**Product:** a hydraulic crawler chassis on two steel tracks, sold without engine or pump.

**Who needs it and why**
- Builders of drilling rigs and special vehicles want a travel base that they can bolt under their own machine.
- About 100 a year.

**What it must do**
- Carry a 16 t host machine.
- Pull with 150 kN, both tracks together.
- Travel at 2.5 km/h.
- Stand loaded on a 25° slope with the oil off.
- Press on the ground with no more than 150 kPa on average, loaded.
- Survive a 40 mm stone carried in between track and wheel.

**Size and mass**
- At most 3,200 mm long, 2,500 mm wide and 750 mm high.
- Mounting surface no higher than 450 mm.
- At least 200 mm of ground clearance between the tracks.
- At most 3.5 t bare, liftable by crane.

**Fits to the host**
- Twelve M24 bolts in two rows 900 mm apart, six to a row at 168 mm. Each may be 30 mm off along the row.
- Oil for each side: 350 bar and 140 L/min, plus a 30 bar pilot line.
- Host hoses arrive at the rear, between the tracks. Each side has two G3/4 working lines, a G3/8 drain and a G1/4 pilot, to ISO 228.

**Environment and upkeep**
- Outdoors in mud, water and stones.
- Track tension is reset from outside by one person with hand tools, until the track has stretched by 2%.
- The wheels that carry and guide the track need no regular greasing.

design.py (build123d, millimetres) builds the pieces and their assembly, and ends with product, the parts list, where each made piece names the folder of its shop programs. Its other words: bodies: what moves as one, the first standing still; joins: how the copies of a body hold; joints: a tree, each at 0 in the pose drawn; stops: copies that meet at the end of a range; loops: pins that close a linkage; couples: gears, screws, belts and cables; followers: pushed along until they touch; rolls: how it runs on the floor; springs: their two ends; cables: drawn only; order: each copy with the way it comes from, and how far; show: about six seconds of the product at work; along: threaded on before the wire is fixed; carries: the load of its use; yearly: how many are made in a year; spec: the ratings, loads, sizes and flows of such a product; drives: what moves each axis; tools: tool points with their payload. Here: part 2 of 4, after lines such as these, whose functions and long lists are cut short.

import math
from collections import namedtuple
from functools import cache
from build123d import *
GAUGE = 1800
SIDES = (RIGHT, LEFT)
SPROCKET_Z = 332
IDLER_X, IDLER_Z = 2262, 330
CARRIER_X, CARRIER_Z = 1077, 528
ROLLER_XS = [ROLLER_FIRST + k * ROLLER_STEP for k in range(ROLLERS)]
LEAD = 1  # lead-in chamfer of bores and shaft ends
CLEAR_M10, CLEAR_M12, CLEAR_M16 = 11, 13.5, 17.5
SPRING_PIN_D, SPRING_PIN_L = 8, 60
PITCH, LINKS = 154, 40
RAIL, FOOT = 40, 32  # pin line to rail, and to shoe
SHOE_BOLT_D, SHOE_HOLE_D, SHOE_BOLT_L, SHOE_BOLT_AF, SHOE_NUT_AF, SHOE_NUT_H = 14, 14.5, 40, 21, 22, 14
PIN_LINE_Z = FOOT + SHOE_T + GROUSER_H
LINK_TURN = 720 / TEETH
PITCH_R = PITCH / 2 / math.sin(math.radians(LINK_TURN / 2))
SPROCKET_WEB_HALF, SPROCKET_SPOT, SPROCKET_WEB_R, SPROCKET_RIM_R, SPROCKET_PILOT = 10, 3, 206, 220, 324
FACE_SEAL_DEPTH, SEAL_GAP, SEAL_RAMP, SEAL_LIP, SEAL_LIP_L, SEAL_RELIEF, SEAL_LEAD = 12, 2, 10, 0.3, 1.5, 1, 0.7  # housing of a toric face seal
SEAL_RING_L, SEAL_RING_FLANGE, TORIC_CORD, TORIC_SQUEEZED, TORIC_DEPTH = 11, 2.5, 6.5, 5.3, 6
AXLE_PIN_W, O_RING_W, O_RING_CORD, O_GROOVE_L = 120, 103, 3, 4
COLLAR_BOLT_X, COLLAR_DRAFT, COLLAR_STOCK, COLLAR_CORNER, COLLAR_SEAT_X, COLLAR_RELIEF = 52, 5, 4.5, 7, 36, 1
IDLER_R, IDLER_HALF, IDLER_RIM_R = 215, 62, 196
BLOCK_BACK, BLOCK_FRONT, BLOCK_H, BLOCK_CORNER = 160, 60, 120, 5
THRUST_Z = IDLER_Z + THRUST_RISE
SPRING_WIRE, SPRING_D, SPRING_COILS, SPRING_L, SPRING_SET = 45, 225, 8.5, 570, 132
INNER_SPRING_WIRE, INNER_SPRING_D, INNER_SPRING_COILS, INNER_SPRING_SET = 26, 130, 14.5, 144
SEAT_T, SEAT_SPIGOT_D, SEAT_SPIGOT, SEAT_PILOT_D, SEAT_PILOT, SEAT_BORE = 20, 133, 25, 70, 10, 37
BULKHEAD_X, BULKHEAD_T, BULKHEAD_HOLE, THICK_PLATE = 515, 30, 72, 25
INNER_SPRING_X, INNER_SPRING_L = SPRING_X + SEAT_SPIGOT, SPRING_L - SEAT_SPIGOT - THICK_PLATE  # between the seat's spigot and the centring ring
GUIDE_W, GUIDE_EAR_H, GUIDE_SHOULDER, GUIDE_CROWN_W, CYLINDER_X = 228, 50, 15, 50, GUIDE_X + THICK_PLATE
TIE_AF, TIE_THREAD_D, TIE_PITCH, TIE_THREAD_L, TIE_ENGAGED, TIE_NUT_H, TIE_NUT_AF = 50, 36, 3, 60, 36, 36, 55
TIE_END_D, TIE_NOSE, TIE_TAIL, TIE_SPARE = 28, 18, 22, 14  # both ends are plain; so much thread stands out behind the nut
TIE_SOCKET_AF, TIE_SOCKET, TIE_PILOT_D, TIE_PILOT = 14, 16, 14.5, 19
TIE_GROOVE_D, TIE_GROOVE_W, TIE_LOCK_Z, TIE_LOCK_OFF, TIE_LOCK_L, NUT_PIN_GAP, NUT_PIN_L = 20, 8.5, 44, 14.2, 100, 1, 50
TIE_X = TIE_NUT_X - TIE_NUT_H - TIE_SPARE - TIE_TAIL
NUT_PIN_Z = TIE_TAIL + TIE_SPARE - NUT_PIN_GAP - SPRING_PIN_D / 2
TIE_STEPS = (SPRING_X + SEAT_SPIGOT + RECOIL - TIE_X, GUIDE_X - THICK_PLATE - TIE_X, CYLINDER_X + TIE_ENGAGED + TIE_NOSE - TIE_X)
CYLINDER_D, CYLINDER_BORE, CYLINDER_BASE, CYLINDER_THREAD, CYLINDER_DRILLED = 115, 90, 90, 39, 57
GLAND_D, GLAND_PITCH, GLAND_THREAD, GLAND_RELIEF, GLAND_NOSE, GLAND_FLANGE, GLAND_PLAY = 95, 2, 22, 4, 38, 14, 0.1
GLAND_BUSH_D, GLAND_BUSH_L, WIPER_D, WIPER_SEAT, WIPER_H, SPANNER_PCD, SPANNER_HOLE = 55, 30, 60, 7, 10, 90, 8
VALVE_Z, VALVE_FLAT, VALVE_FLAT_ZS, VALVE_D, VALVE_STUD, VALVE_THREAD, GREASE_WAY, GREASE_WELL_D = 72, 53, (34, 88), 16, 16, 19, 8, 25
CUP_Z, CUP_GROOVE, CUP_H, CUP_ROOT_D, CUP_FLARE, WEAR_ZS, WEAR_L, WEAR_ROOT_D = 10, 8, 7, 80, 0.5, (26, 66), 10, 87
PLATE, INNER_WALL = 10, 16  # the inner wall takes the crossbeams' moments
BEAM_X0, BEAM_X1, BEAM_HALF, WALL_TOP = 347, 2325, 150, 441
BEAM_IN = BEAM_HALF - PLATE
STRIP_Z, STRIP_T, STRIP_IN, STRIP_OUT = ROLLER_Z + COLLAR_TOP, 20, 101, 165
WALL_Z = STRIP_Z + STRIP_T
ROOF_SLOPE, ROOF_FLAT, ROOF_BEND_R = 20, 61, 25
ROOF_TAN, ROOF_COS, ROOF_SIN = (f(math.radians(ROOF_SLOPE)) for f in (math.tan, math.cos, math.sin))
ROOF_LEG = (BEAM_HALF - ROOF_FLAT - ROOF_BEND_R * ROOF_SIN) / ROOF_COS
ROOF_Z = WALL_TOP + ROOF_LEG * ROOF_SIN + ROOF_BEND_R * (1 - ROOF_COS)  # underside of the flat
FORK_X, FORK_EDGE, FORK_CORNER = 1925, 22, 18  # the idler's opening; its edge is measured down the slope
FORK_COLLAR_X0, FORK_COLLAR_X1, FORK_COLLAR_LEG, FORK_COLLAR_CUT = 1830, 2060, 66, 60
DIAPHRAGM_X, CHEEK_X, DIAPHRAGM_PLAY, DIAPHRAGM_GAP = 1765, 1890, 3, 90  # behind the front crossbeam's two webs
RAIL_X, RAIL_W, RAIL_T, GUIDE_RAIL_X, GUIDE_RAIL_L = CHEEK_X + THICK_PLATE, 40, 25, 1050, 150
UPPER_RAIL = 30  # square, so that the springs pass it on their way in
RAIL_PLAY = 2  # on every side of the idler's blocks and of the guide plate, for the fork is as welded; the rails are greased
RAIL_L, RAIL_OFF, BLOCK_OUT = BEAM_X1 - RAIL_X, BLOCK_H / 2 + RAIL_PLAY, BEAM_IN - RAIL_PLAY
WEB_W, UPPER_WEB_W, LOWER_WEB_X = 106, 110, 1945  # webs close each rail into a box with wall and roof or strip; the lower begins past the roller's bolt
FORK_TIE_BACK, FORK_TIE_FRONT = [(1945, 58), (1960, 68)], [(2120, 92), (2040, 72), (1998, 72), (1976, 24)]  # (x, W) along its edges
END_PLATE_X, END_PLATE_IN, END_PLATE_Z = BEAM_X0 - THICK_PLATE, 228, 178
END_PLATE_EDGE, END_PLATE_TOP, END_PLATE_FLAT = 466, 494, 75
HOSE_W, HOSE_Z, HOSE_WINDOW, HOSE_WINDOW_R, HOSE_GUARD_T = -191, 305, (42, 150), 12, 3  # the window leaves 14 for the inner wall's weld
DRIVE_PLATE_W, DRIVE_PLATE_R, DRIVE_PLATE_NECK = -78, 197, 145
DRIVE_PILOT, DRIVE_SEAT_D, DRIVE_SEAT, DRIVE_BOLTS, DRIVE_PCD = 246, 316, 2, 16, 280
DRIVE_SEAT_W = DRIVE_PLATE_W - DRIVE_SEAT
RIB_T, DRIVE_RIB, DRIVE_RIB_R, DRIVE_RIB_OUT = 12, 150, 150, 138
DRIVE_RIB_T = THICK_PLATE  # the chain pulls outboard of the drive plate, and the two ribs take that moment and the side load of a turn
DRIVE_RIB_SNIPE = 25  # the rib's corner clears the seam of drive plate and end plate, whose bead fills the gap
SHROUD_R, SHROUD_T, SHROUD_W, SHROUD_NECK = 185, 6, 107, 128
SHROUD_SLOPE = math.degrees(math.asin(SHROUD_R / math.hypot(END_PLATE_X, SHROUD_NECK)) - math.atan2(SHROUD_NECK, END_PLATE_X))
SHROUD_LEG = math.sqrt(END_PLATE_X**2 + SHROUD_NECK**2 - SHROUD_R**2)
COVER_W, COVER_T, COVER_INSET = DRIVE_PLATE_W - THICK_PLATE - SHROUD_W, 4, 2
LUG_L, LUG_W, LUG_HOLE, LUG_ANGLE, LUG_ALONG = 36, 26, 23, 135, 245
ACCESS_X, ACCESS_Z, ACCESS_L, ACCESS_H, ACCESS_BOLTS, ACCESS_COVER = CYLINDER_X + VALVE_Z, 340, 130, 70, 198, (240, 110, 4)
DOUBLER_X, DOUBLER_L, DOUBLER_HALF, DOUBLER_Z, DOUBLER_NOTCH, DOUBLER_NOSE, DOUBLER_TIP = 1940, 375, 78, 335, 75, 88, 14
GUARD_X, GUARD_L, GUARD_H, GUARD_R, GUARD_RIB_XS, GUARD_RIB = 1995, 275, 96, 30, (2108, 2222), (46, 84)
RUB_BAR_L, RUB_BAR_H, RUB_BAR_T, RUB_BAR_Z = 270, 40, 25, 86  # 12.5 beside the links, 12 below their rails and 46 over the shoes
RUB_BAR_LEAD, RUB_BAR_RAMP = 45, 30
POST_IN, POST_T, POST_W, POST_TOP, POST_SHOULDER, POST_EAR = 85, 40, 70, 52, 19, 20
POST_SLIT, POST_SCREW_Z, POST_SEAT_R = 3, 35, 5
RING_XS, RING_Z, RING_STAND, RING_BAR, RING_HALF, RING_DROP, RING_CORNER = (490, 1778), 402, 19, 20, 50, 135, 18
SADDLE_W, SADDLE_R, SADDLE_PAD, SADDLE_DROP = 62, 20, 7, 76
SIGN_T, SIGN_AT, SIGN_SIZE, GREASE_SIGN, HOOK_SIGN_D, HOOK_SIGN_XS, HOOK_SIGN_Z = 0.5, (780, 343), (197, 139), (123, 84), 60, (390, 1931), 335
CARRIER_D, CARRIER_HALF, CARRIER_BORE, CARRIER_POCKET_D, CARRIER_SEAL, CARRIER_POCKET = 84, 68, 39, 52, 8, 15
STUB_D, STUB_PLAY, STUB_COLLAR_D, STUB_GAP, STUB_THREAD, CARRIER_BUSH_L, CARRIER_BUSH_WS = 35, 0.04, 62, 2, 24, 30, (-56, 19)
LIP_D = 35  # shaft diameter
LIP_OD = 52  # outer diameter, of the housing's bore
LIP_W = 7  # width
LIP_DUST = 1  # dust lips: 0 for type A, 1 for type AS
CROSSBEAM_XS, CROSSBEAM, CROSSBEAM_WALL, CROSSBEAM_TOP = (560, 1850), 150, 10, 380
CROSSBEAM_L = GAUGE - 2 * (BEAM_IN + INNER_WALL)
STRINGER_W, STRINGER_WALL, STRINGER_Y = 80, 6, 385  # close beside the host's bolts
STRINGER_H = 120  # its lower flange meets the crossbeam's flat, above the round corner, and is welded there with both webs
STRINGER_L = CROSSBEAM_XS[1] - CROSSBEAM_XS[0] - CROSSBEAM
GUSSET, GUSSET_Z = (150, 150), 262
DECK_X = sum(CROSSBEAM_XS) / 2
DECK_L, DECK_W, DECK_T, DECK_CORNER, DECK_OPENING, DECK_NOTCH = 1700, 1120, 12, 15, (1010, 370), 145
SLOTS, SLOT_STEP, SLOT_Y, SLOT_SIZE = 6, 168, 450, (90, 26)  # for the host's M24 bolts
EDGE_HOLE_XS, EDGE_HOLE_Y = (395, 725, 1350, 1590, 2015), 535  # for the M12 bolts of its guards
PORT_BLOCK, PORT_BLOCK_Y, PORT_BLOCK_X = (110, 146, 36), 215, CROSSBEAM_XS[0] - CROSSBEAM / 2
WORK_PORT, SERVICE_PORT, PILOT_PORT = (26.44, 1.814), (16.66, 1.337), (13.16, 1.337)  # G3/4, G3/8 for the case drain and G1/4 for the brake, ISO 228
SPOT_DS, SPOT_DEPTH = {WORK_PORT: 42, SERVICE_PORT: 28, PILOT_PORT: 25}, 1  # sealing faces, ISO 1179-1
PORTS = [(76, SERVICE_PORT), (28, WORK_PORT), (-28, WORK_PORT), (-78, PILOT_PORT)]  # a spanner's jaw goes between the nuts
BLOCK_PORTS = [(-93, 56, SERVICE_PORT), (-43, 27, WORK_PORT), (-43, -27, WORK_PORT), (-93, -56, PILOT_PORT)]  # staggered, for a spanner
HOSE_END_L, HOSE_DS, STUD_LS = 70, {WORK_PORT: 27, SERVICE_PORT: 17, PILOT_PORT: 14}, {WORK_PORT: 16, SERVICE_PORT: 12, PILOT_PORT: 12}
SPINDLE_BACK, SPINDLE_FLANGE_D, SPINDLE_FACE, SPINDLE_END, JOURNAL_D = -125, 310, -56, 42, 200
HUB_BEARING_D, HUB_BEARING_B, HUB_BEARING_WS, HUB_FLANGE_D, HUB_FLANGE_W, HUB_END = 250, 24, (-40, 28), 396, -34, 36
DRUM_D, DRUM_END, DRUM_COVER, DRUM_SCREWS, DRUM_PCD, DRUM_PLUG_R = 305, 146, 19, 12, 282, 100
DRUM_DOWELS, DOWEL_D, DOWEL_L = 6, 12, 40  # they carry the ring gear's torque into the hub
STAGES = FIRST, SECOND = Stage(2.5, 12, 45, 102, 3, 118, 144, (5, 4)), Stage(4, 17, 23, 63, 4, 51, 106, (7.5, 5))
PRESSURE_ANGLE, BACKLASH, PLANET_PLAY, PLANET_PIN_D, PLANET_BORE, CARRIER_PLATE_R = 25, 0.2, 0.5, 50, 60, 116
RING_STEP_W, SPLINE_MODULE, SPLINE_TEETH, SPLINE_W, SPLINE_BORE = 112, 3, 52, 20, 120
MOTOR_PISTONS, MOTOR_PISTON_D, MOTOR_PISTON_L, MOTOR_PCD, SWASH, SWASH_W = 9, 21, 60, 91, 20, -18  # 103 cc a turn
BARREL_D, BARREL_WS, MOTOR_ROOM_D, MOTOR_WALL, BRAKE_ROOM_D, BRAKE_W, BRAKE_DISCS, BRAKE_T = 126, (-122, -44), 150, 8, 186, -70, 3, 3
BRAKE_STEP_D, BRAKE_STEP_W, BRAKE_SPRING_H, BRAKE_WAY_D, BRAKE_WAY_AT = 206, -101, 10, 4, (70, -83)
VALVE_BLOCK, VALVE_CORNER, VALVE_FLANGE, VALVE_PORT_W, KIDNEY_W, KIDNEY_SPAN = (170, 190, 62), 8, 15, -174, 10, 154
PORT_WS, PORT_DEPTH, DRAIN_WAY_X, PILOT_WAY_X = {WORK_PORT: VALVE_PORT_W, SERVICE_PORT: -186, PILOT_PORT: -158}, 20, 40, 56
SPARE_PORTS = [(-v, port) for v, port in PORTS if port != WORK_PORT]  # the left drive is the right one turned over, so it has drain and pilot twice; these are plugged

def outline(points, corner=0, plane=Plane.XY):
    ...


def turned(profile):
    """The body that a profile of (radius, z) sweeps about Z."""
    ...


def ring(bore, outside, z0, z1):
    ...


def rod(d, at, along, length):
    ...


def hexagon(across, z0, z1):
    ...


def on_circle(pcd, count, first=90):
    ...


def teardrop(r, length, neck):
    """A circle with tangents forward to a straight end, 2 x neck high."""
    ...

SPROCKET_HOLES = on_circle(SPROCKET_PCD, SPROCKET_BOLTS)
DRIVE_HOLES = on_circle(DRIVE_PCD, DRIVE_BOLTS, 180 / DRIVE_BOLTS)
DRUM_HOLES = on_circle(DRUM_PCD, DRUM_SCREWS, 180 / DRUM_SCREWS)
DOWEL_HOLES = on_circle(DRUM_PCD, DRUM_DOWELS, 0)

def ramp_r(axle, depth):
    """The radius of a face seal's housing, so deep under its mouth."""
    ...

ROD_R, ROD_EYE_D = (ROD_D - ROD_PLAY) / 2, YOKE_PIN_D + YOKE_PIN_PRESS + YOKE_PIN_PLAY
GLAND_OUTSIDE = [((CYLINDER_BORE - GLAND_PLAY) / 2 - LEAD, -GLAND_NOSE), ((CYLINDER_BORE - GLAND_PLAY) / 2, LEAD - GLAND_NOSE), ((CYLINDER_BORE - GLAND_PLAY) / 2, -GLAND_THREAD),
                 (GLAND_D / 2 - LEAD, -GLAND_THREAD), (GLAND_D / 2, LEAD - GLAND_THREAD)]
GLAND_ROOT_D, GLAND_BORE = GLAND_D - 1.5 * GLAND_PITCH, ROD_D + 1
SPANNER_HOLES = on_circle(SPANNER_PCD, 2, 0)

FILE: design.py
def make_gland():
    # It shuts the cylinder against mud and guides the rod; its nose stops the piston against the full pressure of a grease gun
    r, seat, wiper, bore = CYLINDER_D / 2, GLAND_BUSH_D / 2, WIPER_D / 2, GLAND_BORE / 2
    with BuildPart() as gland:
        add(turned([*GLAND_OUTSIDE, (GLAND_D / 2, 0), (r, 0), (r, GLAND_FLANGE), (wiper + LEAD / 2, GLAND_FLANGE), (wiper, GLAND_FLANGE - LEAD / 2),
                    (wiper, GLAND_FLANGE - WIPER_SEAT), (bore, GLAND_FLANGE - WIPER_SEAT), (bore, GLAND_BUSH_L - GLAND_NOSE), (seat, GLAND_BUSH_L - GLAND_NOSE),
                    (seat, LEAD - GLAND_NOSE), (seat + LEAD, -GLAND_NOSE)]))
        add(ring(GLAND_ROOT_D, CYLINDER_D, -GLAND_RELIEF, 0), mode=Mode.SUBTRACT)
        add([rod(SPANNER_HOLE, (x, y, GLAND_FLANGE), (0, 0, -1), SPANNER_HOLE) for x, y in SPANNER_HOLES], mode=Mode.SUBTRACT)
    return gland.part


TIE_GROOVE_Z = CYLINDER_X + TIE_LOCK_Z - TIE_X


def make_tie_rod():
    # Its middle stays hexagon bar, whose rear shoulder ends the recoil. The front one clamps centring ring and guide plate to the
    # cylinder, on bare faces, with 900 N m; then a pin through the cylinder lies in the nose's groove, wherever the thread has stopped,
    # so that it cannot screw out. A key in the tail's socket holds it against the lock nut, and a second pin stands behind that
    (rear, front, end), r, plain = TIE_STEPS, TIE_THREAD_D / 2, TIE_END_D / 2
    with BuildPart() as tie:
        add(turned([(0, 0), (plain - LEAD, 0), (plain, LEAD), (plain, TIE_TAIL), (r - 2, TIE_TAIL), (r, TIE_TAIL + 2),
                    (r, end - TIE_NOSE - 2), (r - 2, end - TIE_NOSE), (plain, end - TIE_NOSE), (plain, end - LEAD), (plain - LEAD, end), (0, end)]))
        add(hexagon(TIE_AF, rear, front))
        add(ring(TIE_GROOVE_D, TIE_THREAD_D, TIE_GROOVE_Z - TIE_GROOVE_W / 2, TIE_GROOVE_Z + TIE_GROOVE_W / 2), mode=Mode.SUBTRACT)
        add([ring(0, TIE_PILOT_D, 0, TIE_PILOT), hexagon(TIE_SOCKET_AF, 0, TIE_SOCKET)], mode=Mode.SUBTRACT)
        add(rod(SPRING_PIN_D, (-TIE_AF, 0, NUT_PIN_Z), (1, 0, 0), 2 * TIE_AF), mode=Mode.SUBTRACT)
    return tie.part


def make_spring_seat():
    bore, pilot, spigot, top = SEAT_BORE / 2, SEAT_PILOT_D / 2, SEAT_SPIGOT_D / 2, SEAT_T + SEAT_SPIGOT
    with BuildPart() as seat:
        add(turned([(bore, -SEAT_PILOT), (pilot - 2, -SEAT_PILOT), (pilot, 2 - SEAT_PILOT), (pilot, 0), (SPRING_D / 2, 0), (SPRING_D / 2, SEAT_T),
                    (spigot, SEAT_T), (spigot, top - 2), (spigot - 2, top), (bore, top)]))
    return seat.part


def make_recoil_spring():
    return ring(SPRING_D - 2 * SPRING_WIRE, SPRING_D, 0, SPRING_L)


def make_inner_spring():
    return ring(INNER_SPRING_D - 2 * INNER_SPRING_WIRE, INNER_SPRING_D, 0, INNER_SPRING_L)


GUIDE_EAR_Z = IDLER_Z - BLOCK_H / 2 - THRUST_Z  # the ears' underside, from the springs' axis


def guide_outline(play=0):
    """The springs' circle with two ears, and the shoulders under them."""
    with BuildSketch() as face:
        with Locations((0, GUIDE_EAR_Z - play)):
            Rectangle(GUIDE_W + 2 * play, GUIDE_EAR_H + 2 * play, align=(Align.CENTER, Align.MIN))
        chamfer(face.vertices(), BLOCK_CORNER)
        with Locations((0, GUIDE_EAR_Z - GUIDE_SHOULDER - play)):
            Rectangle(2 * (BEAM_IN - RAIL_W - RAIL_PLAY + play), GUIDE_EAR_H, align=(Align.CENTER, Align.MIN))
        Circle(SPRING_D / 2 + play)
    return face.sketch


def make_guide_plate():
    # Its ears run on the rails, its shoulders along their inner edges, and its crown under the roof
    with BuildPart() as plate:
        with BuildSketch():
            add(guide_outline())
            Rectangle(GUIDE_CROWN_W, round(ROOF_Z - RAIL_PLAY - THRUST_Z), align=(Align.CENTER, Align.MIN))
            Circle(SEAT_BORE / 2, mode=Mode.SUBTRACT)
        extrude(amount=THICK_PLATE)
    return plate.part


def make_centring_ring():
    with BuildPart() as disc:
        Cylinder(SEAT_SPIGOT_D / 2, THICK_PLATE, align=(Align.CENTER, Align.CENTER, Align.MIN))
        Hole(SEAT_BORE / 2)
    return disc.part


# ======== Side frame

def plate_of(sketch, thickness):
    with BuildPart() as plate:
        extrude(sketch, thickness)
    return plate.part


def across_beam(half):
    """An outline's outboard half, followed by its mirror image."""
    return half + [(-w, z) for w, z in reversed(half)]


def wall_outline():
    with BuildSketch() as wall:
        with Locations((BEAM_X0, WALL_Z)):
            Rectangle(BEAM_X1 - BEAM_X0, WALL_TOP - WALL_Z, align=Align.MIN)
    return wall.sketch


def make_inner_wall():
    return plate_of(wall_outline(), INNER_WALL)


ACCESS_HOLES = [(ACCESS_X + way * ACCESS_BOLTS / 2, IDLER_Z) for way in (-1, 1)]


def make_outer_wall():
    with BuildPart() as wall:
        with BuildSketch():
            add(wall_outline())
            with Locations((ACCESS_X, ACCESS_Z)):  # the grease gun's way to the valve
                SlotOverall(ACCESS_L, ACCESS_H, mode=Mode.SUBTRACT)
            with Locations(*ACCESS_HOLES):
                Circle(10 / 2, mode=Mode.SUBTRACT)
        extrude(amount=PLATE)
    return wall.part


def roof_flange(x0, x1, leg, cut=0):
    """One slope of a roof plate, laid flat from the bend's end; the idler's opening runs along its upper edge."""
    with BuildSketch() as flange:
        Polygon((x0, 0), (FORK_X, 0), (FORK_X, FORK_EDGE), (x1, FORK_EDGE), (x1, leg), *([(x0 + cut, leg), (x0, 8)] if cut else [(x0, leg)]), align=None)
        fillet(flange.vertices().filter_by(lambda v: v.X == FORK_X and v.Y == FORK_EDGE), FORK_CORNER)
    return flange.sketch


def roof_plate(x0, bend_r, flange):
    """A plate with a flat ridge and two slopes; its underside's ridge lies at z = 0."""
    foot = Vector(0, ROOF_FLAT + bend_r * ROOF_SIN, -bend_r * (1 - ROOF_COS))
    with BuildPart() as roof:
        with BuildSketch(Plane.YZ.offset(x0)):
            with BuildLine():
                Line((0, PLATE / 2), (ROOF_FLAT, PLATE / 2))
                CenterArc((ROOF_FLAT, -bend_r), bend_r + PLATE / 2, 90, -ROOF_SLOPE)
            trace(line_width=PLATE)
        extrude(amount=FORK_X - x0, dir=(1, 0, 0))
        extrude(Plane(foot, x_dir=(1, 0, 0), z_dir=(0, ROOF_SIN, ROOF_COS)) * flange, PLATE)
        mirror(about=Plane.XZ)
    return roof.part


ROOF = (BEAM_X0, BEAM_X1, ROOF_LEG)
FORK_COLLAR = (FORK_COLLAR_X0, FORK_COLLAR_X1, FORK_COLLAR_LEG, FORK_COLLAR_CUT)


def make_roof():
    return roof_plate(BEAM_X0, ROOF_BEND_R, roof_flange(*ROOF))


def make_fork_collar():
    return roof_plate(FORK_COLLAR_X0, ROOF_BEND_R + PLATE, roof_flange(*FORK_COLLAR))


STRIP_HOLES = [(x + way * COLLAR_BOLT_X, AXLE_PIN_W) for x in ROLLER_XS for way in (-1, 1)]


def make_roller_strip():
    with BuildPart() as strip:
        with BuildSketch():
            with Locations((BEAM_X0, STRIP_IN)):
                Rectangle(BEAM_X1 - BEAM_X0, STRIP_OUT - STRIP_IN, align=Align.MIN)
            with Locations(*STRIP_HOLES):
                Circle(16 / 2, mode=Mode.SUBTRACT)
        extrude(amount=STRIP_T)
    return strip.part


def rail(length, width=RAIL_W, height=RAIL_T):
    with BuildPart() as bar:
        Box(length, width, height, align=(Align.MIN, Align.CENTER, Align.CENTER))
    return bar.part


def make_slide_rail():
    return rail(RAIL_L)


def make_upper_rail():
    return rail(RAIL_L, UPPER_RAIL, UPPER_RAIL)


def make_guide_rail():
    return rail(GUIDE_RAIL_L)


def rail_web(x, z0, z1):
    return plate_of(outline([(x, z0), (BEAM_X1, z0), (BEAM_X1, z1), (x, z1)]), PLATE)


def make_upper_web():
    return rail_web(RAIL_X, IDLER_Z + RAIL_OFF + UPPER_RAIL, WALL_TOP + (BEAM_HALF - UPPER_WEB_W - PLATE) * ROOF_TAN)


def make_lower_web():
    return rail_web(LOWER_WEB_X, WALL_Z, IDLER_Z - RAIL_OFF - RAIL_T)


def make_fork_tie():
    # A horseshoe, flush between the strips and so 100 over the chain's rails. It passes between the last roller and the idler, as far
    # as that comes back, and its horns stiffen the fork's legs
    half = [*FORK_TIE_BACK, (FORK_TIE_BACK[-1][0], STRIP_IN), (FORK_TIE_FRONT[0][0], STRIP_IN), *FORK_TIE_FRONT]
    with BuildPart() as plate:
        with BuildSketch() as plan:
            Polygon(*[(x, -w) for x, w in half], *half[::-1], align=None)
            fillet(plan.vertices().filter_by(lambda v: abs(v.Y) < FORK_TIE_FRONT[0][1]), STRIP_T / 2)
        extrude(amount=STRIP_T, dir=(0, 0, 1))
    return plate.part


def make_end_plate():
    with BuildPart() as plate:
        with BuildSketch():
            add(outline([(-END_PLATE_IN, END_PLATE_Z), (STRIP_OUT, END_PLATE_Z), (STRIP_OUT, END_PLATE_EDGE), (END_PLATE_FLAT, END_PLATE_TOP),
                         (-END_PLATE_FLAT, END_PLATE_TOP), (-STRIP_OUT, END_PLATE_EDGE), (-END_PLATE_IN, END_PLATE_EDGE)], 8))
            with Locations((HOSE_W, HOSE_Z)):
                RectangleRounded(*HOSE_WINDOW, HOSE_WINDOW_R, mode=Mode.SUBTRACT)
        extrude(amount=THICK_PLATE)
    return plate.part


def beam_inside():
    """The room over the strips, between the walls and under the roof."""
    knee = WALL_TOP + PLATE * ROOF_TAN
    ridge = BEAM_IN - (ROOF_Z - knee) / ROOF_TAN
    return outline(across_beam([(BEAM_IN, WALL_Z), (BEAM_IN, knee), (ridge + 5, ROOF_Z - 5 * ROOF_TAN), (ridge - 5, ROOF_Z)]))


def make_bulkhead():
    # It takes the spring's thrust and the rear crossbeam's moment, and stands on the strips between the first two rollers
    with BuildPart() as plate:
        with BuildSketch():
            add(beam_inside())
            with Locations((0, THRUST_Z)):
                Circle(BULKHEAD_HOLE / 2, mode=Mode.SUBTRACT)
        extrude(amount=BULKHEAD_T)
    return plate.part


def diaphragm_outline():
    """A U that the roof closes, flush with the strips below; springs and guide plate slide in through it."""
    with BuildSketch() as face:
        add(beam_inside())
        with Locations((0, STRIP_Z)):
            Rectangle(2 * STRIP_IN, 2 * STRIP_T, align=(Align.CENTER, Align.MIN))
        with Locations((0, THRUST_Z)):
            add(guide_outline(DIAPHRAGM_PLAY), mode=Mode.SUBTRACT)
            Rectangle(DIAPHRAGM_GAP, SPRING_D, align=(Align.CENTER, Align.MIN), mode=Mode.SUBTRACT)
    return face.sketch


def make_diaphragm():
    # It carries the front crossbeam's moment into the whole beam
    return plate_of(diaphragm_outline(), THICK_PLATE)


def make_fork_cheek():
    # Two root the fork behind the crossbeam's front web. The last roller runs between them, and the fork tie joins them below
    with BuildPart() as plate:
        with BuildSketch():
            add(diaphragm_outline())
            split(bisect_by=Plane.YZ)
            Rectangle(STRIP_IN, THRUST_Z, align=Align.MIN, mode=Mode.SUBTRACT)
        extrude(amount=THICK_PLATE, dir=(0, 0, 1))
    return plate.part


def make_drive_plate():
    # Seat and pilot are milled on the welded drive bracket, and the jig then holds the bracket by them on the beam; the whole frame fits no mill
    with BuildPart() as plate:
        extrude(teardrop(DRIVE_PLATE_R, END_PLATE_X, DRIVE_PLATE_NECK), THICK_PLATE)
        add(ring(0, DRIVE_SEAT_D, THICK_PLATE - DRIVE_SEAT, THICK_PLATE), mode=Mode.SUBTRACT)
        Hole(DRIVE_PILOT / 2)
        chamfer(plate.edges().filter_by(GeomType.CIRCLE).filter_by(lambda e: abs(e.radius - DRIVE_PILOT / 2) < 0.01).sort_by(Axis.Z)[-1], LEAD)
        with Locations(*DRIVE_HOLES):
            Hole(CLEAR_M16 / 2)
    return plate.part


def rib(long, high):
    """A triangular rib with blunt tips, its square corner at the origin."""
    return plate_of(outline([(0, 0), (long, 0), (long, RIB_T), (RIB_T, high), (0, high)]), RIB_T)


def make_drive_rib():
    # Its edge is hollowed round the sprocket
    with BuildPart() as plate:
        with BuildSketch():
            with BuildLine():
                Polyline((RIB_T, DRIVE_RIB), (0, DRIVE_RIB), (0, DRIVE_RIB_SNIPE), (DRIVE_RIB_SNIPE, 0), (DRIVE_RIB, 0), (DRIVE_RIB, RIB_T))
                RadiusArc((DRIVE_RIB, RIB_T), (RIB_T, DRIVE_RIB), DRIVE_RIB_R)
            make_face()
        extrude(amount=DRIVE_RIB_T, dir=(0, 0, 1))
    return plate.part


def make_guard_rib():
    return rib(*GUARD_RIB)


def make_gusset():
    return rib(*GUSSET)


def make_shroud():
    with BuildPart() as shroud:
        with BuildSketch():
            with BuildLine():
                bow = CenterArc((0, 0), SHROUD_R - SHROUD_T / 2, 90 - SHROUD_SLOPE, 180 + 2 * SHROUD_SLOPE)
                Line(bow @ 0, bow @ 0 - (bow % 0) * SHROUD_LEG)
                Line(bow @ 1, bow @ 1 + (bow % 1) * SHROUD_LEG)
            trace(line_width=SHROUD_T)
        extrude(amount=SHROUD_W, dir=(0, 0, 1))
    return shroud.part


def lug_places():
    """Each lug's foot on the inside of the shroud, its x pointing inward."""
    inside = SHROUD_R - SHROUD_T
    on_bow = [Rot(Z=way * LUG_ANGLE) * Pos(math.sqrt(inside**2 - LUG_W**2 / 4)) * Rot(Z=180) for way in (1, -1)]
    return on_bow + [Rot(Z=way * (90 - SHROUD_SLOPE)) * Pos(inside, -way * LUG_ALONG) * Rot(Z=180) for way in (1, -1)]


COVER_HOLES = [(place * Pos(LUG_HOLE)).position for place in lug_places()]


def make_cover_lug():
    with BuildPart() as lug:
        with BuildSketch():
            Rectangle(LUG_HOLE, LUG_W, align=(Align.MIN, Align.CENTER))
            with Locations((LUG_HOLE, 0)):
                Circle(LUG_L - LUG_HOLE)
                Circle(12 / 2, mode=Mode.SUBTRACT)
        extrude(amount=RIB_T)
    return lug.part


def make_motor_cover():
    with BuildPart() as cover:
        with BuildSketch():
            add(teardrop(SHROUD_R - COVER_INSET, END_PLATE_X - COVER_INSET, SHROUD_NECK - COVER_INSET))
            with Locations(*COVER_HOLES):
                Circle(CLEAR_M12 / 2, mode=Mode.SUBTRACT)
        extrude(amount=COVER_T)
    return cover.part


def make_access_cover():
    length, height, thickness = ACCESS_COVER
    with BuildPart() as cover:
        with BuildSketch():
            RectangleRounded(length, height, 20)
            with GridLocations(ACCESS_BOLTS, 0, 2, 1):
                Circle(CLEAR_M10 / 2, mode=Mode.SUBTRACT)
        extrude(amount=thickness)
    return cover.part


def make_fork_doubler():
    half = [(0, DOUBLER_HALF), (DOUBLER_L - DOUBLER_NOSE, DOUBLER_HALF), (DOUBLER_L, DOUBLER_TIP)]
    return plate_of(outline([(x, -y) for x, y in half] + half[::-1] + [(DOUBLER_NOTCH, 0)], 4), PLATE)


def make_chain_guard():
    with BuildPart() as guard:
        with BuildSketch() as side:
            Rectangle(GUARD_L, GUARD_H, align=(Align.MIN, Align.MAX))
            fillet(side.vertices().group_by(Axis.Y)[0], GUARD_R)
        extrude(amount=RIB_T)
    return guard.part


def make_rubbing_bar():
    # A skid of wear steel on the guard's inner face. Each end slopes both ways, to lead the links in, and the shoes under it when a stone lifts them
    lead, ramp = math.tan(math.radians(RUB_BAR_LEAD)), 1 / math.tan(math.radians(RUB_BAR_RAMP))
    with BuildPart() as bar:
        Box(RUB_BAR_L, RUB_BAR_T, RUB_BAR_H)
        for way in (1, -1):
            split(bisect_by=Plane((way * RUB_BAR_L / 2, -RUB_BAR_T / 2, RUB_BAR_H / 2), z_dir=(-way, -lead, ramp)))
    return bar.part


# The post's foot on the roof's inboard slope, under its middle, measured from the roller's axis
POST_FOOT = WALL_TOP + (BEAM_HALF - POST_IN - POST_T / 2) * ROOF_TAN + PLATE / ROOF_COS - CARRIER_Z


def make_carrier_post():
    with BuildPart() as post:
        with BuildSketch(Plane.XY) as face:
            half = [(POST_W / 2, 2 * POST_FOOT), (POST_W / 2, POST_SHOULDER), (POST_EAR, POST_SHOULDER), (POST_EAR, POST_TOP)]
            Polygon(*half, *[(-x, y) for x, y in reversed(half)], align=None)
            fillet(face.vertices().filter_by(lambda v: abs(v.X) == POST_EAR and v.Y == POST_SHOULDER), POST_SEAT_R)
        extrude(amount=POST_T / 2, both=True)
        split(bisect_by=Plane((0, POST_FOOT, 0), z_dir=(0, ROOF_COS, -ROOF_SIN)), keep=Keep.TOP)
        r = STUB_D / 2
        add(turned([(0, -POST_T / 2), (r, -POST_T / 2), (r, POST_T / 2 - LEAD), (r + LEAD, POST_T / 2), (0, POST_T / 2)]), mode=Mode.SUBTRACT)
        Box(POST_SLIT, POST_TOP, POST_T, align=(Align.CENTER, Align.MIN, Align.CENTER), mode=Mode.SUBTRACT)
        add([rod(CLEAR_M12, (0, POST_SCREW_Z, 0), (-1, 0, 0), POST_W), rod(12, (0, POST_SCREW_Z, 0), (1, 0, 0), POST_W)], mode=Mode.SUBTRACT)
    return post.part


def sign(length, height):
    with BuildPart() as plate:
        with BuildSketch():
            RectangleRounded(length, height, 3)
        extrude(amount=SIGN_T)
    return plate.part


def make_instruction_plate():
    return sign(*SIGN_SIZE)


def make_grease_plate():
    return sign(*GREASE_SIGN)


def make_hook_plate():
    return ring(0, HOOK_SIGN_D, 0, SIGN_T)


# ======== Platform

def box_tube(width, height, wall, length):
    with BuildPart() as tube:
        with BuildSketch(Plane.YZ):
            RectangleRounded(width, height, 2 * wall)
            RectangleRounded(width - 2 * wall, height - 2 * wall, wall, mode=Mode.SUBTRACT)
        extrude(amount=length / 2, both=True)
    return tube.part


def make_crossbeam():
    return box_tube(CROSSBEAM, CROSSBEAM, CROSSBEAM_WALL, CROSSBEAM_L)


def make_stringer():
    return box_tube(STRINGER_W, STRINGER_H, STRINGER_WALL, STRINGER_L)


def make_deck():
    with BuildPart() as deck:
        with BuildSketch() as plan:
            Rectangle(DECK_L, DECK_W)
            Rectangle(*DECK_OPENING, mode=Mode.SUBTRACT)
            with GridLocations(DECK_L, 0, 2, 1):
                Rectangle(2 * DECK_NOTCH, DECK_OPENING[1], mode=Mode.SUBTRACT)
            fillet(plan.vertices(), DECK_CORNER)
            with GridLocations(SLOT_STEP, 2 * SLOT_Y, SLOTS, 2):
                SlotOverall(*SLOT_SIZE, mode=Mode.SUBTRACT)
            with Locations(*[(x - DECK_X, side * EDGE_HOLE_Y) for x in EDGE_HOLE_XS for side in SIDES]):
                Circle(CLEAR_M12 / 2, mode=Mode.SUBTRACT)
        extrude(amount=DECK_T)
    return deck.part


def make_port_block():
    # The host's hoses screw into the same four ports from the other face
    length, height, thickness = PORT_BLOCK
    with BuildPart() as block:
        Box(length, height, thickness, align=(Align.MAX, Align.CENTER, Align.CENTER))
        for x, v, port in BLOCK_PORTS:
            with Locations(Pos(x, v, thickness / 2), Pos(x, v, -thickness / 2) * Rot(X=180)):
                CounterBoreHole(port[0] / 2, SPOT_DS[port] / 2, SPOT_DEPTH)
    return block.part


# ======== Travel drive, bought as a unit

def gear_outline(module, teeth, inside=False):
    """Involute stub teeth, one on +X; with inside, the room within a ring gear."""
    pitch_r, angle = module * teeth / 2, math.radians(PRESSURE_ANGLE)
    base = pitch_r * math.cos(angle)
    root, tip = (pitch_r - 0.8 * module, pitch_r + module) if inside else (pitch_r - module, pitch_r + 0.8 * module)

    def point(r, tooth, way):
        roll = math.acos(base / max(r, base))
        half = math.pi / 2 / teeth + (BACKLASH if inside else -BACKLASH) / 2 / pitch_r + math.tan(angle) - angle - math.tan(roll) + roll
        a = 2 * math.pi * tooth / teeth + way * half
        return (r * math.cos(a), r * math.sin(a))

    radii = [root, (root + tip) / 2, tip] if root > base else [root, base, (base + tip) / 2, tip]
    return outline([point(r, k, way) for k in range(teeth) for way in (-1, 1) for r in radii[::-way]])


def gear(module, teeth, w0, w1, inside=False):
    with BuildPart() as wheel:
        extrude(gear_outline(module, teeth, inside).moved(Pos(Z=w0)), w1 - w0)
    return wheel.part


def spline(w1):
    """It holds the second carrier still on the spindle."""
    return gear(SPLINE_MODULE, SPLINE_TEETH, SPLINE_W, w1) - ring(0, SPLINE_BORE, SPLINE_W, w1)


BRAKE_GAP_W = BRAKE_STEP_W - BRAKE_WAY_D  # the pilot oil lies between here and the step

def make_spindle():
    pilot, flange, journal = DRIVE_PILOT / 2 - 0.03, SPINDLE_FLANGE_D / 2, JOURNAL_D / 2
    with BuildPart() as spindle:
        add(turned([(BRAKE_STEP_D / 2, SPINDLE_BACK), (115, SPINDLE_BACK), (115, -108), (pilot, -104), (pilot, DRIVE_SEAT_W), (flange, DRIVE_SEAT_W),
                    (flange, SPINDLE_FACE), (127, SPINDLE_FACE), (127, -66), (107, -66), (107, HUB_BEARING_WS[0]), (journal, HUB_BEARING_WS[0]),
                    (journal, SPINDLE_END), (26, SPINDLE_END), (26, 25), (36, 25), (36, MOTOR_WALL), (MOTOR_ROOM_D / 2, MOTOR_WALL),
                    (MOTOR_ROOM_D / 2, BRAKE_W), (BRAKE_ROOM_D / 2, BRAKE_W), (BRAKE_ROOM_D / 2, BRAKE_STEP_W), (BRAKE_STEP_D / 2, BRAKE_STEP_W)]))
        add(spline(SPINDLE_END), mode=Mode.SUBTRACT)
        add([rod(16, (x, y, DRIVE_SEAT_W), (0, 0, 1), SPINDLE_FACE - DRIVE_SEAT_W) for x, y in DRIVE_HOLES], mode=Mode.SUBTRACT)
        x, y = BRAKE_WAY_AT  # the pilot oil's way to the brake piston's step
        add([rod(BRAKE_WAY_D, (x, y, SPINDLE_BACK), (0, 0, 1), BRAKE_STEP_W - SPINDLE_BACK),
             rod(BRAKE_WAY_D - 1, (x, y, BRAKE_STEP_W - BRAKE_WAY_D / 2), (-x, -y, 0), 10)], mode=Mode.SUBTRACT)
    return spindle.part


def make_valve_block():
    length, height, depth = VALVE_BLOCK
    back, r = SPINDLE_BACK - VALVE_FLANGE, MOTOR_PCD / 2
    with BuildPart() as block:
        add(ring(0, 230, back, SPINDLE_BACK))
        add(ring(54, BARREL_D, SPINDLE_BACK, BARREL_WS[0] - 0.05))  # valve plate
        with BuildSketch(Plane.XY.offset(back)) as body:
            Rectangle(length, height)
            chamfer(body.vertices(), VALVE_CORNER)  # so it passes through the drive plate's pilot
        extrude(amount=-depth)
        add(rod(46, (-20, -105, VALVE_PORT_W), (0, 1, 0), 210))  # counterbalance spool and its caps
        add([rod(30, (-length / 2, way * 36, VALVE_PORT_W), (-1, 0, 0), 22) for way in (1, -1)])  # reliefs
        add(ring(0, 52, back, SPINDLE_BACK), mode=Mode.SUBTRACT)
        with BuildSketch(Plane.XY.offset(back)):  # a kidney port on each side of the dead centres
            for middle in (90, 270):
                SlotArc(Edge.make_circle(r, start_angle=middle - KIDNEY_SPAN / 2, end_angle=middle + KIDNEY_SPAN / 2), KIDNEY_W)
        extrude(amount=BARREL_WS[0] - back, mode=Mode.SUBTRACT)
        for v, port in PORTS + SPARE_PORTS:  # each is drilled on to a riser: to a kidney, to the case, or across to its twin
            mouth, d = (length / 2, v, PORT_WS[port]), port[0]
            if port == WORK_PORT:
                x = math.sqrt(r * r - v * v)
                riser = rod(12, (x, v, mouth[2]), (0, 0, 1), back + 5 - mouth[2])
            elif port == SERVICE_PORT:
                x = DRAIN_WAY_X
                riser = rod(10, (x, v, mouth[2]), (0, 0, 1), SPINDLE_BACK - mouth[2])
            else:
                x = PILOT_WAY_X
                riser = rod(BRAKE_WAY_D, (x, v, mouth[2]), (0, -v, 0), abs(v))
            add([rod(d, mouth, (-1, 0, 0), PORT_DEPTH), rod(d / 2, mouth, (-1, 0, 0), length / 2 - x + d / 4), riser], mode=Mode.SUBTRACT)
        add(rod(BRAKE_WAY_D, (*BRAKE_WAY_AT, PORT_WS[PILOT_PORT]), (0, 0, 1), SPINDLE_BACK - PORT_WS[PILOT_PORT]), mode=Mode.SUBTRACT)
    return block.part


def make_swash_plate():
    with BuildPart() as plate:
        add([ring(38, 132, -60, MOTOR_WALL), ring(38, MOTOR_ROOM_D, MOTOR_WALL - 2, MOTOR_WALL)])
        split(bisect_by=Plane((0, 0, SWASH_W), z_dir=(-math.tan(math.radians(SWASH)), 0, 1)), keep=Keep.TOP)
    return plate.part


MOTOR_BORES = on_circle(MOTOR_PCD, MOTOR_PISTONS)
STROKE_HALF = MOTOR_PCD / 2 * math.tan(math.radians(SWASH))


def piston_w(x):
    return SWASH_W + x * math.tan(math.radians(SWASH)) - MOTOR_PISTON_D / 2 / math.cos(math.radians(SWASH))


def make_motor_rotor():
    """Cylinder barrel, shaft and first sun."""
    back, front = BARREL_WS
    with BuildPart() as rotor:
        add(turned([(0, -139), (12.48, -139), (12.48, back), (BARREL_D / 2, back), (BARREL_D / 2, front), (17.48, front), (17.48, 40), (12, 44),
                    (12, FIRST.w0), (0, FIRST.w0)]))
        add(gear(FIRST.module, FIRST.sun, FIRST.w0, FIRST.w1))
        add([rod(MOTOR_PISTON_D + 0.06, (x, y, front), (0, 0, -1), 66) for x, y in MOTOR_BORES], mode=Mode.SUBTRACT)
        add([rod(KIDNEY_W, (x, y, front), (0, 0, -1), front - back) for x, y in MOTOR_BORES], mode=Mode.SUBTRACT)
    return rotor.part


def make_motor_piston():
    with BuildPart() as piston:
        Sphere(MOTOR_PISTON_D / 2)
        Cylinder(MOTOR_PISTON_D / 2, MOTOR_PISTON_L, align=(Align.CENTER, Align.CENTER, Align.MAX))
    return piston.part


BRAKE_PLATE_WS = [BRAKE_W - (2 * k + 1) * BRAKE_T for k in range(BRAKE_DISCS + 1)]
BRAKE_DISC_WS = [w - BRAKE_T for w in BRAKE_PLATE_WS[:-1]]


def make_brake_plate():
    return ring(BARREL_D + 8, BRAKE_ROOM_D, 0, BRAKE_T)


def make_brake_disc():
    return ring(BARREL_D, BRAKE_ROOM_D - 10, 0, BRAKE_T)


BRAKE_SEALS = [(BRAKE_STEP_D, BRAKE_GAP_W - 7), (BRAKE_ROOM_D, BRAKE_STEP_W + 3)]  # the bore and the place of each, on either side of the pilot oil


def brake_seal(d, w):
    return ring(d - 5, d, w, w + 4)


def make_brake_piston():
    """Pilot oil on its step pushes it back against the spring: 18 kN at 30 bar."""
    with BuildPart() as piston:
        add([ring(BARREL_D + 10, BRAKE_STEP_D, SPINDLE_BACK + BRAKE_SPRING_H, BRAKE_GAP_W), ring(BARREL_D + 10, BRAKE_ROOM_D, BRAKE_GAP_W, BRAKE_PLATE_WS[-1])])
        add([brake_seal(*seal) for seal in BRAKE_SEALS], mode=Mode.SUBTRACT)
    return piston.part


def make_brake_spring():
    r, top = BRAKE_STEP_D / 2, SPINDLE_BACK + BRAKE_SPRING_H
    return turned([(72, top), (72, top - 4), (r, SPINDLE_BACK), (r, SPINDLE_BACK + 4)])


def make_front_motor_bearing():
    return ring(35, 72, MOTOR_WALL, MOTOR_WALL + 17)


def make_rear_motor_bearing():
    return ring(25, 52, SPINDLE_BACK - VALVE_FLANGE, SPINDLE_BACK)


def make_motor_shaft_seal():
    return ring(35, 52, 25, 30)


def make_drive_hub():
    r, seat, (inner, outer) = SPROCKET_PILOT / 2 - 0.04, HUB_BEARING_D / 2, HUB_BEARING_WS
    with BuildPart() as hub:
        add(turned([(127, SPINDLE_FACE + 3), (152, SPINDLE_FACE + 3), (r, HUB_FLANGE_W), (HUB_FLANGE_D / 2, HUB_FLANGE_W), (HUB_FLANGE_D / 2, -SPROCKET_WEB_HALF),
                    (r, -SPROCKET_WEB_HALF), (r, HUB_END - 14), (DRUM_D / 2, HUB_END), (seat, HUB_END), (seat, outer - HUB_BEARING_B),
                    (seat - 5, outer - HUB_BEARING_B), (seat - 5, inner + HUB_BEARING_B), (seat, inner + HUB_BEARING_B), (seat, -43), (127, -43)]))
        add([rod(16, (x, y, HUB_FLANGE_W), (0, 0, 1), -SPROCKET_WEB_HALF - HUB_FLANGE_W) for x, y in SPROCKET_HOLES], mode=Mode.SUBTRACT)
        add([rod(10, (x, y, HUB_END), (0, 0, -1), 24) for x, y in DRUM_HOLES], mode=Mode.SUBTRACT)
        add([rod(DOWEL_D, (x, y, HUB_END), (0, 0, -1), DOWEL_L / 2) for x, y in DOWEL_HOLES], mode=Mode.SUBTRACT)
    return hub.part


def make_hub_bearing_cone():
    """The inner ring with its rollers; its wide face lies on z = 0."""
    with BuildPart() as cone:
        add(turned([(JOURNAL_D / 2, 0), (114, 0), (114, 3), (110, 3), (106, HUB_BEARING_B), (JOURNAL_D / 2, HUB_BEARING_B)]))
        with PolarLocations(0, 40):
            add(rod(9, (113.9, 0, 4.5), (-4, 0, 21), 17))
    return cone.part


def make_hub_bearing_cup():
    return turned([(119.45, 0), (HUB_BEARING_D / 2, 0), (HUB_BEARING_D / 2, HUB_BEARING_B), (114.88, HUB_BEARING_B)])


def make_ring_nut():
    with BuildPart() as nut:
        add(ring(JOURNAL_D, 226, HUB_BEARING_WS[1], SPINDLE_END))
        with PolarLocations(113, 4):
            Box(10, 14, 100, mode=Mode.SUBTRACT)
    return nut.part


def make_hub_seal_ring():
    return turned([(112, 0), (120, 0), (120, 3), (127, 5), (127, 11.5), (116, 11.5), (112, 4)])


def make_ring_gear():
    with BuildPart() as drum:
        add(ring(0, DRUM_D, HUB_END, DRUM_END))
        add([gear(SECOND.module, SECOND.ring, HUB_END, RING_STEP_W - 2, inside=True), ring(0, 262, RING_STEP_W - 2, RING_STEP_W + 2),
             gear(FIRST.module, FIRST.ring, RING_STEP_W + 2, DRUM_END, inside=True)], mode=Mode.SUBTRACT)
        add([rod(DOWEL_D, (x, y, HUB_END), (0, 0, 1), DOWEL_L / 2 + 1) for x, y in DOWEL_HOLES], mode=Mode.SUBTRACT)
        add([rod(11, (x, y, HUB_END), (0, 0, 1), DRUM_END) for x, y in DRUM_HOLES], mode=Mode.SUBTRACT)
    return drum.part


DRUM_PLUGS = on_circle(2 * DRUM_PLUG_R, 2, 0)
DRUM_FACE = DRUM_END + DRUM_COVER


def make_gearbox_cover():
    r = DRUM_D / 2
    with BuildPart() as cover:
        add(turned([(0, DRUM_END + 3), (120, DRUM_END + 3), (120, DRUM_END), (r, DRUM_END), (r, DRUM_FACE - 2), (r - 2, DRUM_FACE), (0, DRUM_FACE)]))
        with Locations(*[(x, y, DRUM_FACE) for x, y in DRUM_HOLES]):
            CounterBoreHole(11 / 2, 17 / 2, 10)
        with Locations(*[(x, y, DRUM_FACE) for x, y in DRUM_PLUGS]):
            CounterBoreHole(SERVICE_PORT[0] / 2, 12, 3)
    return cover.part


def orbit(stage):
    return stage.module * (stage.sun + stage.planet) / 2


def planet_places(stage):
    """Each planet has rolled round the ring gear from +X to its place."""
    turns = [360 / stage.planets * k for k in range(stage.planets)]
    return [Rot(Z=turn) * Pos(orbit(stage)) * Rot(Z=-turn * stage.ring / stage.planet) for turn in turns]


def planet_carrier(stage, inner_bore):
    """Two plates, joined by the planets' pins and by posts between the planets."""
    w0, w1, (inner, outer) = stage.w0 - PLANET_PLAY, stage.w1 + PLANET_PLAY, stage.plates
    with BuildPart() as carrier:
        add([ring(inner_bore, 2 * CARRIER_PLATE_R, w0 - inner, w0), ring(stage.module * (stage.sun + 3), 2 * CARRIER_PLATE_R, w1, w1 + outer)])
        add([rod(PLANET_PIN_D, (x, y, w0), (0, 0, 1), w1 - w0) for x, y in on_circle(2 * orbit(stage), stage.planets, 0)])
        add([rod(36, (x, y, w0), (0, 0, 1), w1 - w0) for x, y in on_circle(2 * (CARRIER_PLATE_R - 20), stage.planets, 180 / stage.planets)])
    return carrier.part


def make_first_carrier():
    """It carries the second sun."""
    with BuildPart() as carrier:
        add(planet_carrier(FIRST, 26))
        add(gear(SECOND.module, SECOND.sun, SECOND.w0, FIRST.w0 - PLANET_PLAY - FIRST.plates[0]))
        add(ring(0, 26, 0, FIRST.w0), mode=Mode.SUBTRACT)
    return carrier.part


def make_second_carrier():
    with BuildPart() as carrier:
        add(planet_carrier(SECOND, 64))
        add(spline(SECOND.w0 - PLANET_PLAY - SECOND.plates[0]))
    return carrier.part


def planet(stage):
    with BuildPart() as wheel:
        add(gear(stage.module, stage.planet, stage.w0, stage.w1))
        Hole(PLANET_BORE / 2, DRUM_END)
    return wheel.part


def needle_bearing(stage):
    return ring(PLANET_PIN_D + 0.06, PLANET_BORE, stage.w0, stage.w1)


def make_first_planet():
    return planet(FIRST)


def make_second_planet():
    return planet(SECOND)


# ======== Standard parts

HEX_HEADS = {10: (16, 6.4), 12: (18, 7.5), 14: (SHOE_BOLT_AF, 9), 16: (24, 10)}
CAP_HEADS = {6: (10, 5), 10: (16, 8), 12: (18, 10), 16: (24, 14)}


def hex_bolt(d, length):
    across, high = HEX_HEADS[d]
    with BuildPart() as bolt:
        add([hexagon(across, 0, high), ring(0, d, -length, 0)])
    return bolt.part


def cap_screw(d, length):
    head, key = CAP_HEADS[d]
    with BuildPart() as screw:
        add([ring(0, head, 0, d), ring(0, d, -length, 0)])
        add(hexagon(key, d / 2, d), mode=Mode.SUBTRACT)
    return screw.part


def plug(d, length, collar, key):
    with BuildPart() as body:
        add([ring(0, collar, 0, 3), ring(0, d, -length, 0)])
        add(hexagon(key, -2, 3), mode=Mode.SUBTRACT)
    return body.part


def port_plug(port):
    return plug(port[0], STUD_LS[port], round(port[0] + 5), round(port[0] / 2 - 0.5))


def spring_pin(d, length):
    with BuildPart() as pin:
        add(ring(0.62 * d, d, -length / 2, length / 2))
        Box(d / 8, d, length, align=(Align.CENTER, Align.MAX, Align.CENTER), mode=Mode.SUBTRACT)
    return pin.part


def face_seal_ring(axle):
    """An iron ring of a floating seal; the lapped face lies on z = 0. It touches nothing but its mate and the toric ring on its ramp."""
    bore, flange = axle.seal_bore / 2, axle.seal_d / 2 - 1.5
    ramp = [(ramp_r(axle, z - SEAL_GAP / 2) - TORIC_SQUEEZED, z) for z in (SEAL_RING_FLANGE + 0.5, SEAL_RING_L)]
    return turned([(flange - 3, 0), (flange, 0), (flange, SEAL_RING_FLANGE), *ramp, (bore, SEAL_RING_L), (bore, 2)])


def toric_ring(axle):
    """It is drawn free; the two ramps squeeze it by 18%, and so press the lapped faces together."""
    with BuildPart() as toric:
        with Locations((0, 0, SEAL_GAP / 2 + TORIC_DEPTH)):
            Torus(ramp_r(axle, TORIC_DEPTH) - TORIC_SQUEEZED / 2, TORIC_CORD / 2)
    return toric.part


def o_ring(axle):
    with BuildPart() as seal:
        Torus((axle.groove_d + O_RING_CORD) / 2, O_RING_CORD / 2)
    return seal.part


def make_piston_seal():
    """Its lips are drawn free: bore and groove press them in."""
    r, bore = CYLINDER_BORE / 2, CUP_ROOT_D / 2
    return turned([(bore - CUP_FLARE, 0), (bore + 1.5, 0), ((r + bore) / 2, CUP_H / 2), (r - 1.5, 0), (r + CUP_FLARE, 0), (r, CUP_H), (bore, CUP_H)])


def make_wear_ring():
    with BuildPart() as band:
        add(ring(WEAR_ROOT_D, CYLINDER_BORE - 0.06, 0.1, WEAR_L - 0.1))
        Box(CYLINDER_BORE, 3, 2 * WEAR_L, align=(Align.MIN, Align.CENTER, Align.CENTER), mode=Mode.SUBTRACT)
    return band.part


def make_lip_seal():
    r, h, w = LIP_D / 2, (LIP_OD - LIP_D) / 2, LIP_W  # h is the room between shaft and housing
    ring = [(0.93, 0), (1, 0.1), (1, 0.9), (0.93, 1), (0.76, 1), (0.72, 0.95), (0.72, 0.28)]
    # the lip touches the shaft at 0.72 of the width: steep (45 deg) on the oil side, shallow (25 deg) on the air side
    lip = [(0.3, 0.28), (0.25, 0.42), (0.3, 0.56), (0.3, 0.76), (0.36, 0.8), (0.36, 0.88), (0.3, 0.95), (0.23, 0.95), (0, 0.72), (0.205, 0.28), (0.22, 0)]
    with BuildPart() as seal:
        with BuildSketch(Plane.XZ):
            with BuildLine():
                Polyline(*[(r + a * h, b * w) for a, b in ring], *[(r + a * w, b * w) for a, b in lip], close=True)
            make_face()
            with Locations((r + 0.34 * w, 0.66 * w)):
                Circle(0.07 * w)  # the garter spring, in its groove, a little to the air side of the edge
            if LIP_DUST:
                with BuildLine():
                    Polyline(*[(r + a * w, b * w) for a, b in [(0.25, 0.02), (0.25, 0.2), (0, 0.1), (0, 0.04)]], close=True)
                make_face()
        revolve(axis=Axis.Z)
    return seal.part


def make_wiper():
    """A steel case with a lip that stands out of it; the lip is drawn free, and the rod presses it out."""
    r, case = ROD_R, WIPER_D / 2
    return turned([(r + 1.5, 0), (case, 0), (case, WIPER_SEAT), (r + 2, WIPER_SEAT), (r + 0.5, WIPER_H), (r - 0.4, WIPER_H), (r + 0.5, WIPER_SEAT - 2)])


def make_tie_nut():
    with BuildPart() as nut:
        add(hexagon(TIE_NUT_AF, 0, TIE_NUT_H))
        Hole(TIE_THREAD_D / 2, TIE_NUT_H)
    return nut.part


def make_grease_valve():
    with BuildPart() as valve:
        add(hexagon(22, 0, 32))
        add(turned([(0, -VALVE_STUD), (VALVE_D / 2, -VALVE_STUD), (VALVE_D / 2, 0), (5, 0), (5, 38), (2.4, 40), (2.4, 43), (3.25, 45), (2.2, 48), (0, 48)]))
        Hole(1, 50)
    return valve.part


def hose_end(port):
    """A port adaptor with the hose's swivel nut and crimped sleeve."""
    d, hose = port[0], HOSE_DS[port]
    with BuildPart() as end:
        add([ring(0, d, -STUD_LS[port], 0), hexagon(hose + 5, 0, 10), ring(0, hose - 4, 10, 30), hexagon(hose + 5, 14, 28), ring(0, hose + 4, 30, HOSE_END_L)])
        Hole(hose * 0.3, HOSE_END_L)
    return end.part


def make_hose_guard():
    wide, high = HOSE_WINDOW
    with BuildPart() as guard:
        with BuildSketch():
            RectangleRounded(wide, high, HOSE_WINDOW_R)
        extrude(amount=THICK_PLATE)
        with BuildSketch(Plane.XY.offset(-2), Plane.XY.offset(THICK_PLATE)):
            RectangleRounded(wide + 4, high + 4, HOSE_WINDOW_R + 2)
        extrude(amount=2)
        with BuildSketch():
            RectangleRounded(wide - 2 * HOSE_GUARD_T, high - 2 * HOSE_GUARD_T, HOSE_WINDOW_R - HOSE_GUARD_T)
        extrude(amount=2 * THICK_PLATE, both=True, mode=Mode.SUBTRACT)
    return guard.part


def make_lashing_ring():
    """It hangs from its straight bar, which lies along X. The four lift and lash the bare chassis; the host has points of its own for the whole machine."""
    bow = RING_HALF - RING_DROP
    with BuildPart() as bail:
        with BuildLine() as path:
            FilletPolyline((-RING_HALF, bow), (-RING_HALF, 0), (RING_HALF, 0), (RING_HALF, bow), radius=RING_CORNER)
            ThreePointArc((RING_HALF, bow), (0, -RING_DROP), (-RING_HALF, bow))
        with BuildSketch(Plane.YZ):
            Circle(RING_BAR / 2)
        sweep(path=path.wire())
    return bail.part


def make_ring_saddle():
    with BuildPart() as saddle:
        with BuildSketch(Plane.YZ):
            Circle(SADDLE_R - 1)
            Polygon((SADDLE_R + 2, -RING_STAND), (SADDLE_R - 2, 4), (-SADDLE_R + 3, 7), (-SADDLE_R - 8, SADDLE_PAD - RING_STAND),
                    (-SADDLE_DROP, SADDLE_PAD - RING_STAND), (-SADDLE_DROP, -RING_STAND), align=None)
            Circle(RING_BAR / 2 + 0.5, mode=Mode.SUBTRACT)
        extrude(amount=SADDLE_W / 2, both=True)
    return saddle.part


# ======== The chain's way round the wheels

IDLER_PIN_R = math.hypot(IDLER_R + RAIL, PITCH / 2)
CARRIER_PIN_Z = CARRIER_Z + CARRIER_D / 2 + RAIL + 0.4
GROUND_RUN = (ROLLER_XS[0] - PITCH - 6, ROLLER_XS[-1] + PITCH + 6)
FIRST_PIN = -2.5 * LINK_TURN  # on the sprocket, from the top; the third link lies level there
PHASES = 8


def pin_way(sag, turn):
    """The line that the pins follow, from behind the sprocket over the top and back."""
    def arc(x, z, r, start, end):
        return [(x + r * math.sin(a), z + r * math.cos(a)) for k in range(721) for a in [math.radians(start + (end - start) * k / 720)]]

    def span(p, q):
        return [(p[0] + (q[0] - p[0]) * t, p[1] + (q[1] - p[1]) * t - 4 * sag * t * (1 - t)) for k in range(1, 100) for t in [k / 100]]

    rise, across = CARRIER_PIN_Z - SPROCKET_Z - PITCH_R, (0.5 + turn / LINK_TURN) % 1
    leave = math.degrees((4 * sag - rise) / CARRIER_X)
    sprocket, idler = arc(0, SPROCKET_Z, PITCH_R, -177, leave), arc(IDLER_X, IDLER_Z, IDLER_PIN_R, -leave, 179)
    corner_cut = 2 * PITCH * across * (1 - across) * (4 * sag + rise) / CARRIER_X  # by the link that lies across the carrier roller
    crest = (CARRIER_X, CARRIER_PIN_Z + corner_cut)
    ground = [(x, PIN_LINE_Z) for x in reversed(GROUND_RUN)]
    return sprocket + span(sprocket[-1], crest) + [crest] + span(crest, idler[0]) + idler + ground + sprocket


def lay_pins(sag, turn):
    """Pin after pin along the way, each one pitch from the last."""
    a = math.radians(FIRST_PIN + turn)
    pins, way = [(PITCH_R * math.sin(a), SPROCKET_Z + PITCH_R * math.cos(a))], pin_way(sag, turn)
    i = min(range(721), key=lambda k: math.dist(way[k], pins[0]))
    while len(pins) < LINKS:
        while math.dist(way[i + 1], pins[-1]) < PITCH:
            i += 1
        (x, z), (dx, dz) = way[i], (way[i + 1][0] - way[i][0], way[i + 1][1] - way[i][1])
        fx, fz = x - pins[-1][0], z - pins[-1][1]
        square, dot = dx * dx + dz * dz, fx * dx + fz * dz
        t = (math.sqrt(dot * dot - square * (fx * fx + fz * fz - PITCH**2)) - dot) / square
        pins.append((x + t * dx, z + t * dz))
    return pins


@cache
def chain_pins(step=0):
    """All pins after so many eighths of a pitch. The upper run sags until the loop closes."""
    pitches, phase = divmod(step, PHASES)
    if pitches:
        pins = chain_pins(phase)
        return pins[pitches:] + pins[:pitches]
    low, high = 0, 40
    while high - low > 1e-5:
        sag = (low + high) / 2
        pins = lay_pins(sag, phase * LINK_TURN / PHASES)
        low, high = (sag, high) if math.dist(pins[0], pins[-1]) < PITCH else (low, sag)
    return pins


def headings(step=0):
    pins = chain_pins(step)
    return [math.degrees(math.atan2(a[1] - b[1], b[0] - a[0])) for a, b in zip(pins, pins[1:] + pins[:1])]


def bends(step=0):
    """The angle at each pin between the link behind it and the link ahead."""
    ways = headings(step)
    return [(ways[k] - ways[k - 1] + 180) % 360 - 180 for k in range(LINKS)]


MASTER_LINK = 17  # its pin closes the chain, at the top of the idler
MASTER_BUSH = MASTER_LINK + 1


# ======== Places

def at(side, x, w, z):
    return Pos(x, side * (GAUGE / 2 + w), z)


def outboard(side, x, w, z):
    """Its z points outboard and its x forward."""
    return at(side, x, w, z) * Rot(X=-90 * side)


def upright(side, x, z, w=0, facing=1):
    """Its z points outboard, or inboard if facing is -1, and its y up."""
    return at(side, x, w, z) * Rot(Z=90 + 90 * side * facing) * Rot(X=90)


def lengthwise(side, x, w=0, z=THRUST_Z):
    """Its z points forward and its x outboard."""
    return Location(Plane(at(side, x, w, z).position, x_dir=(0, side, 0), z_dir=(1, 0, 0)))
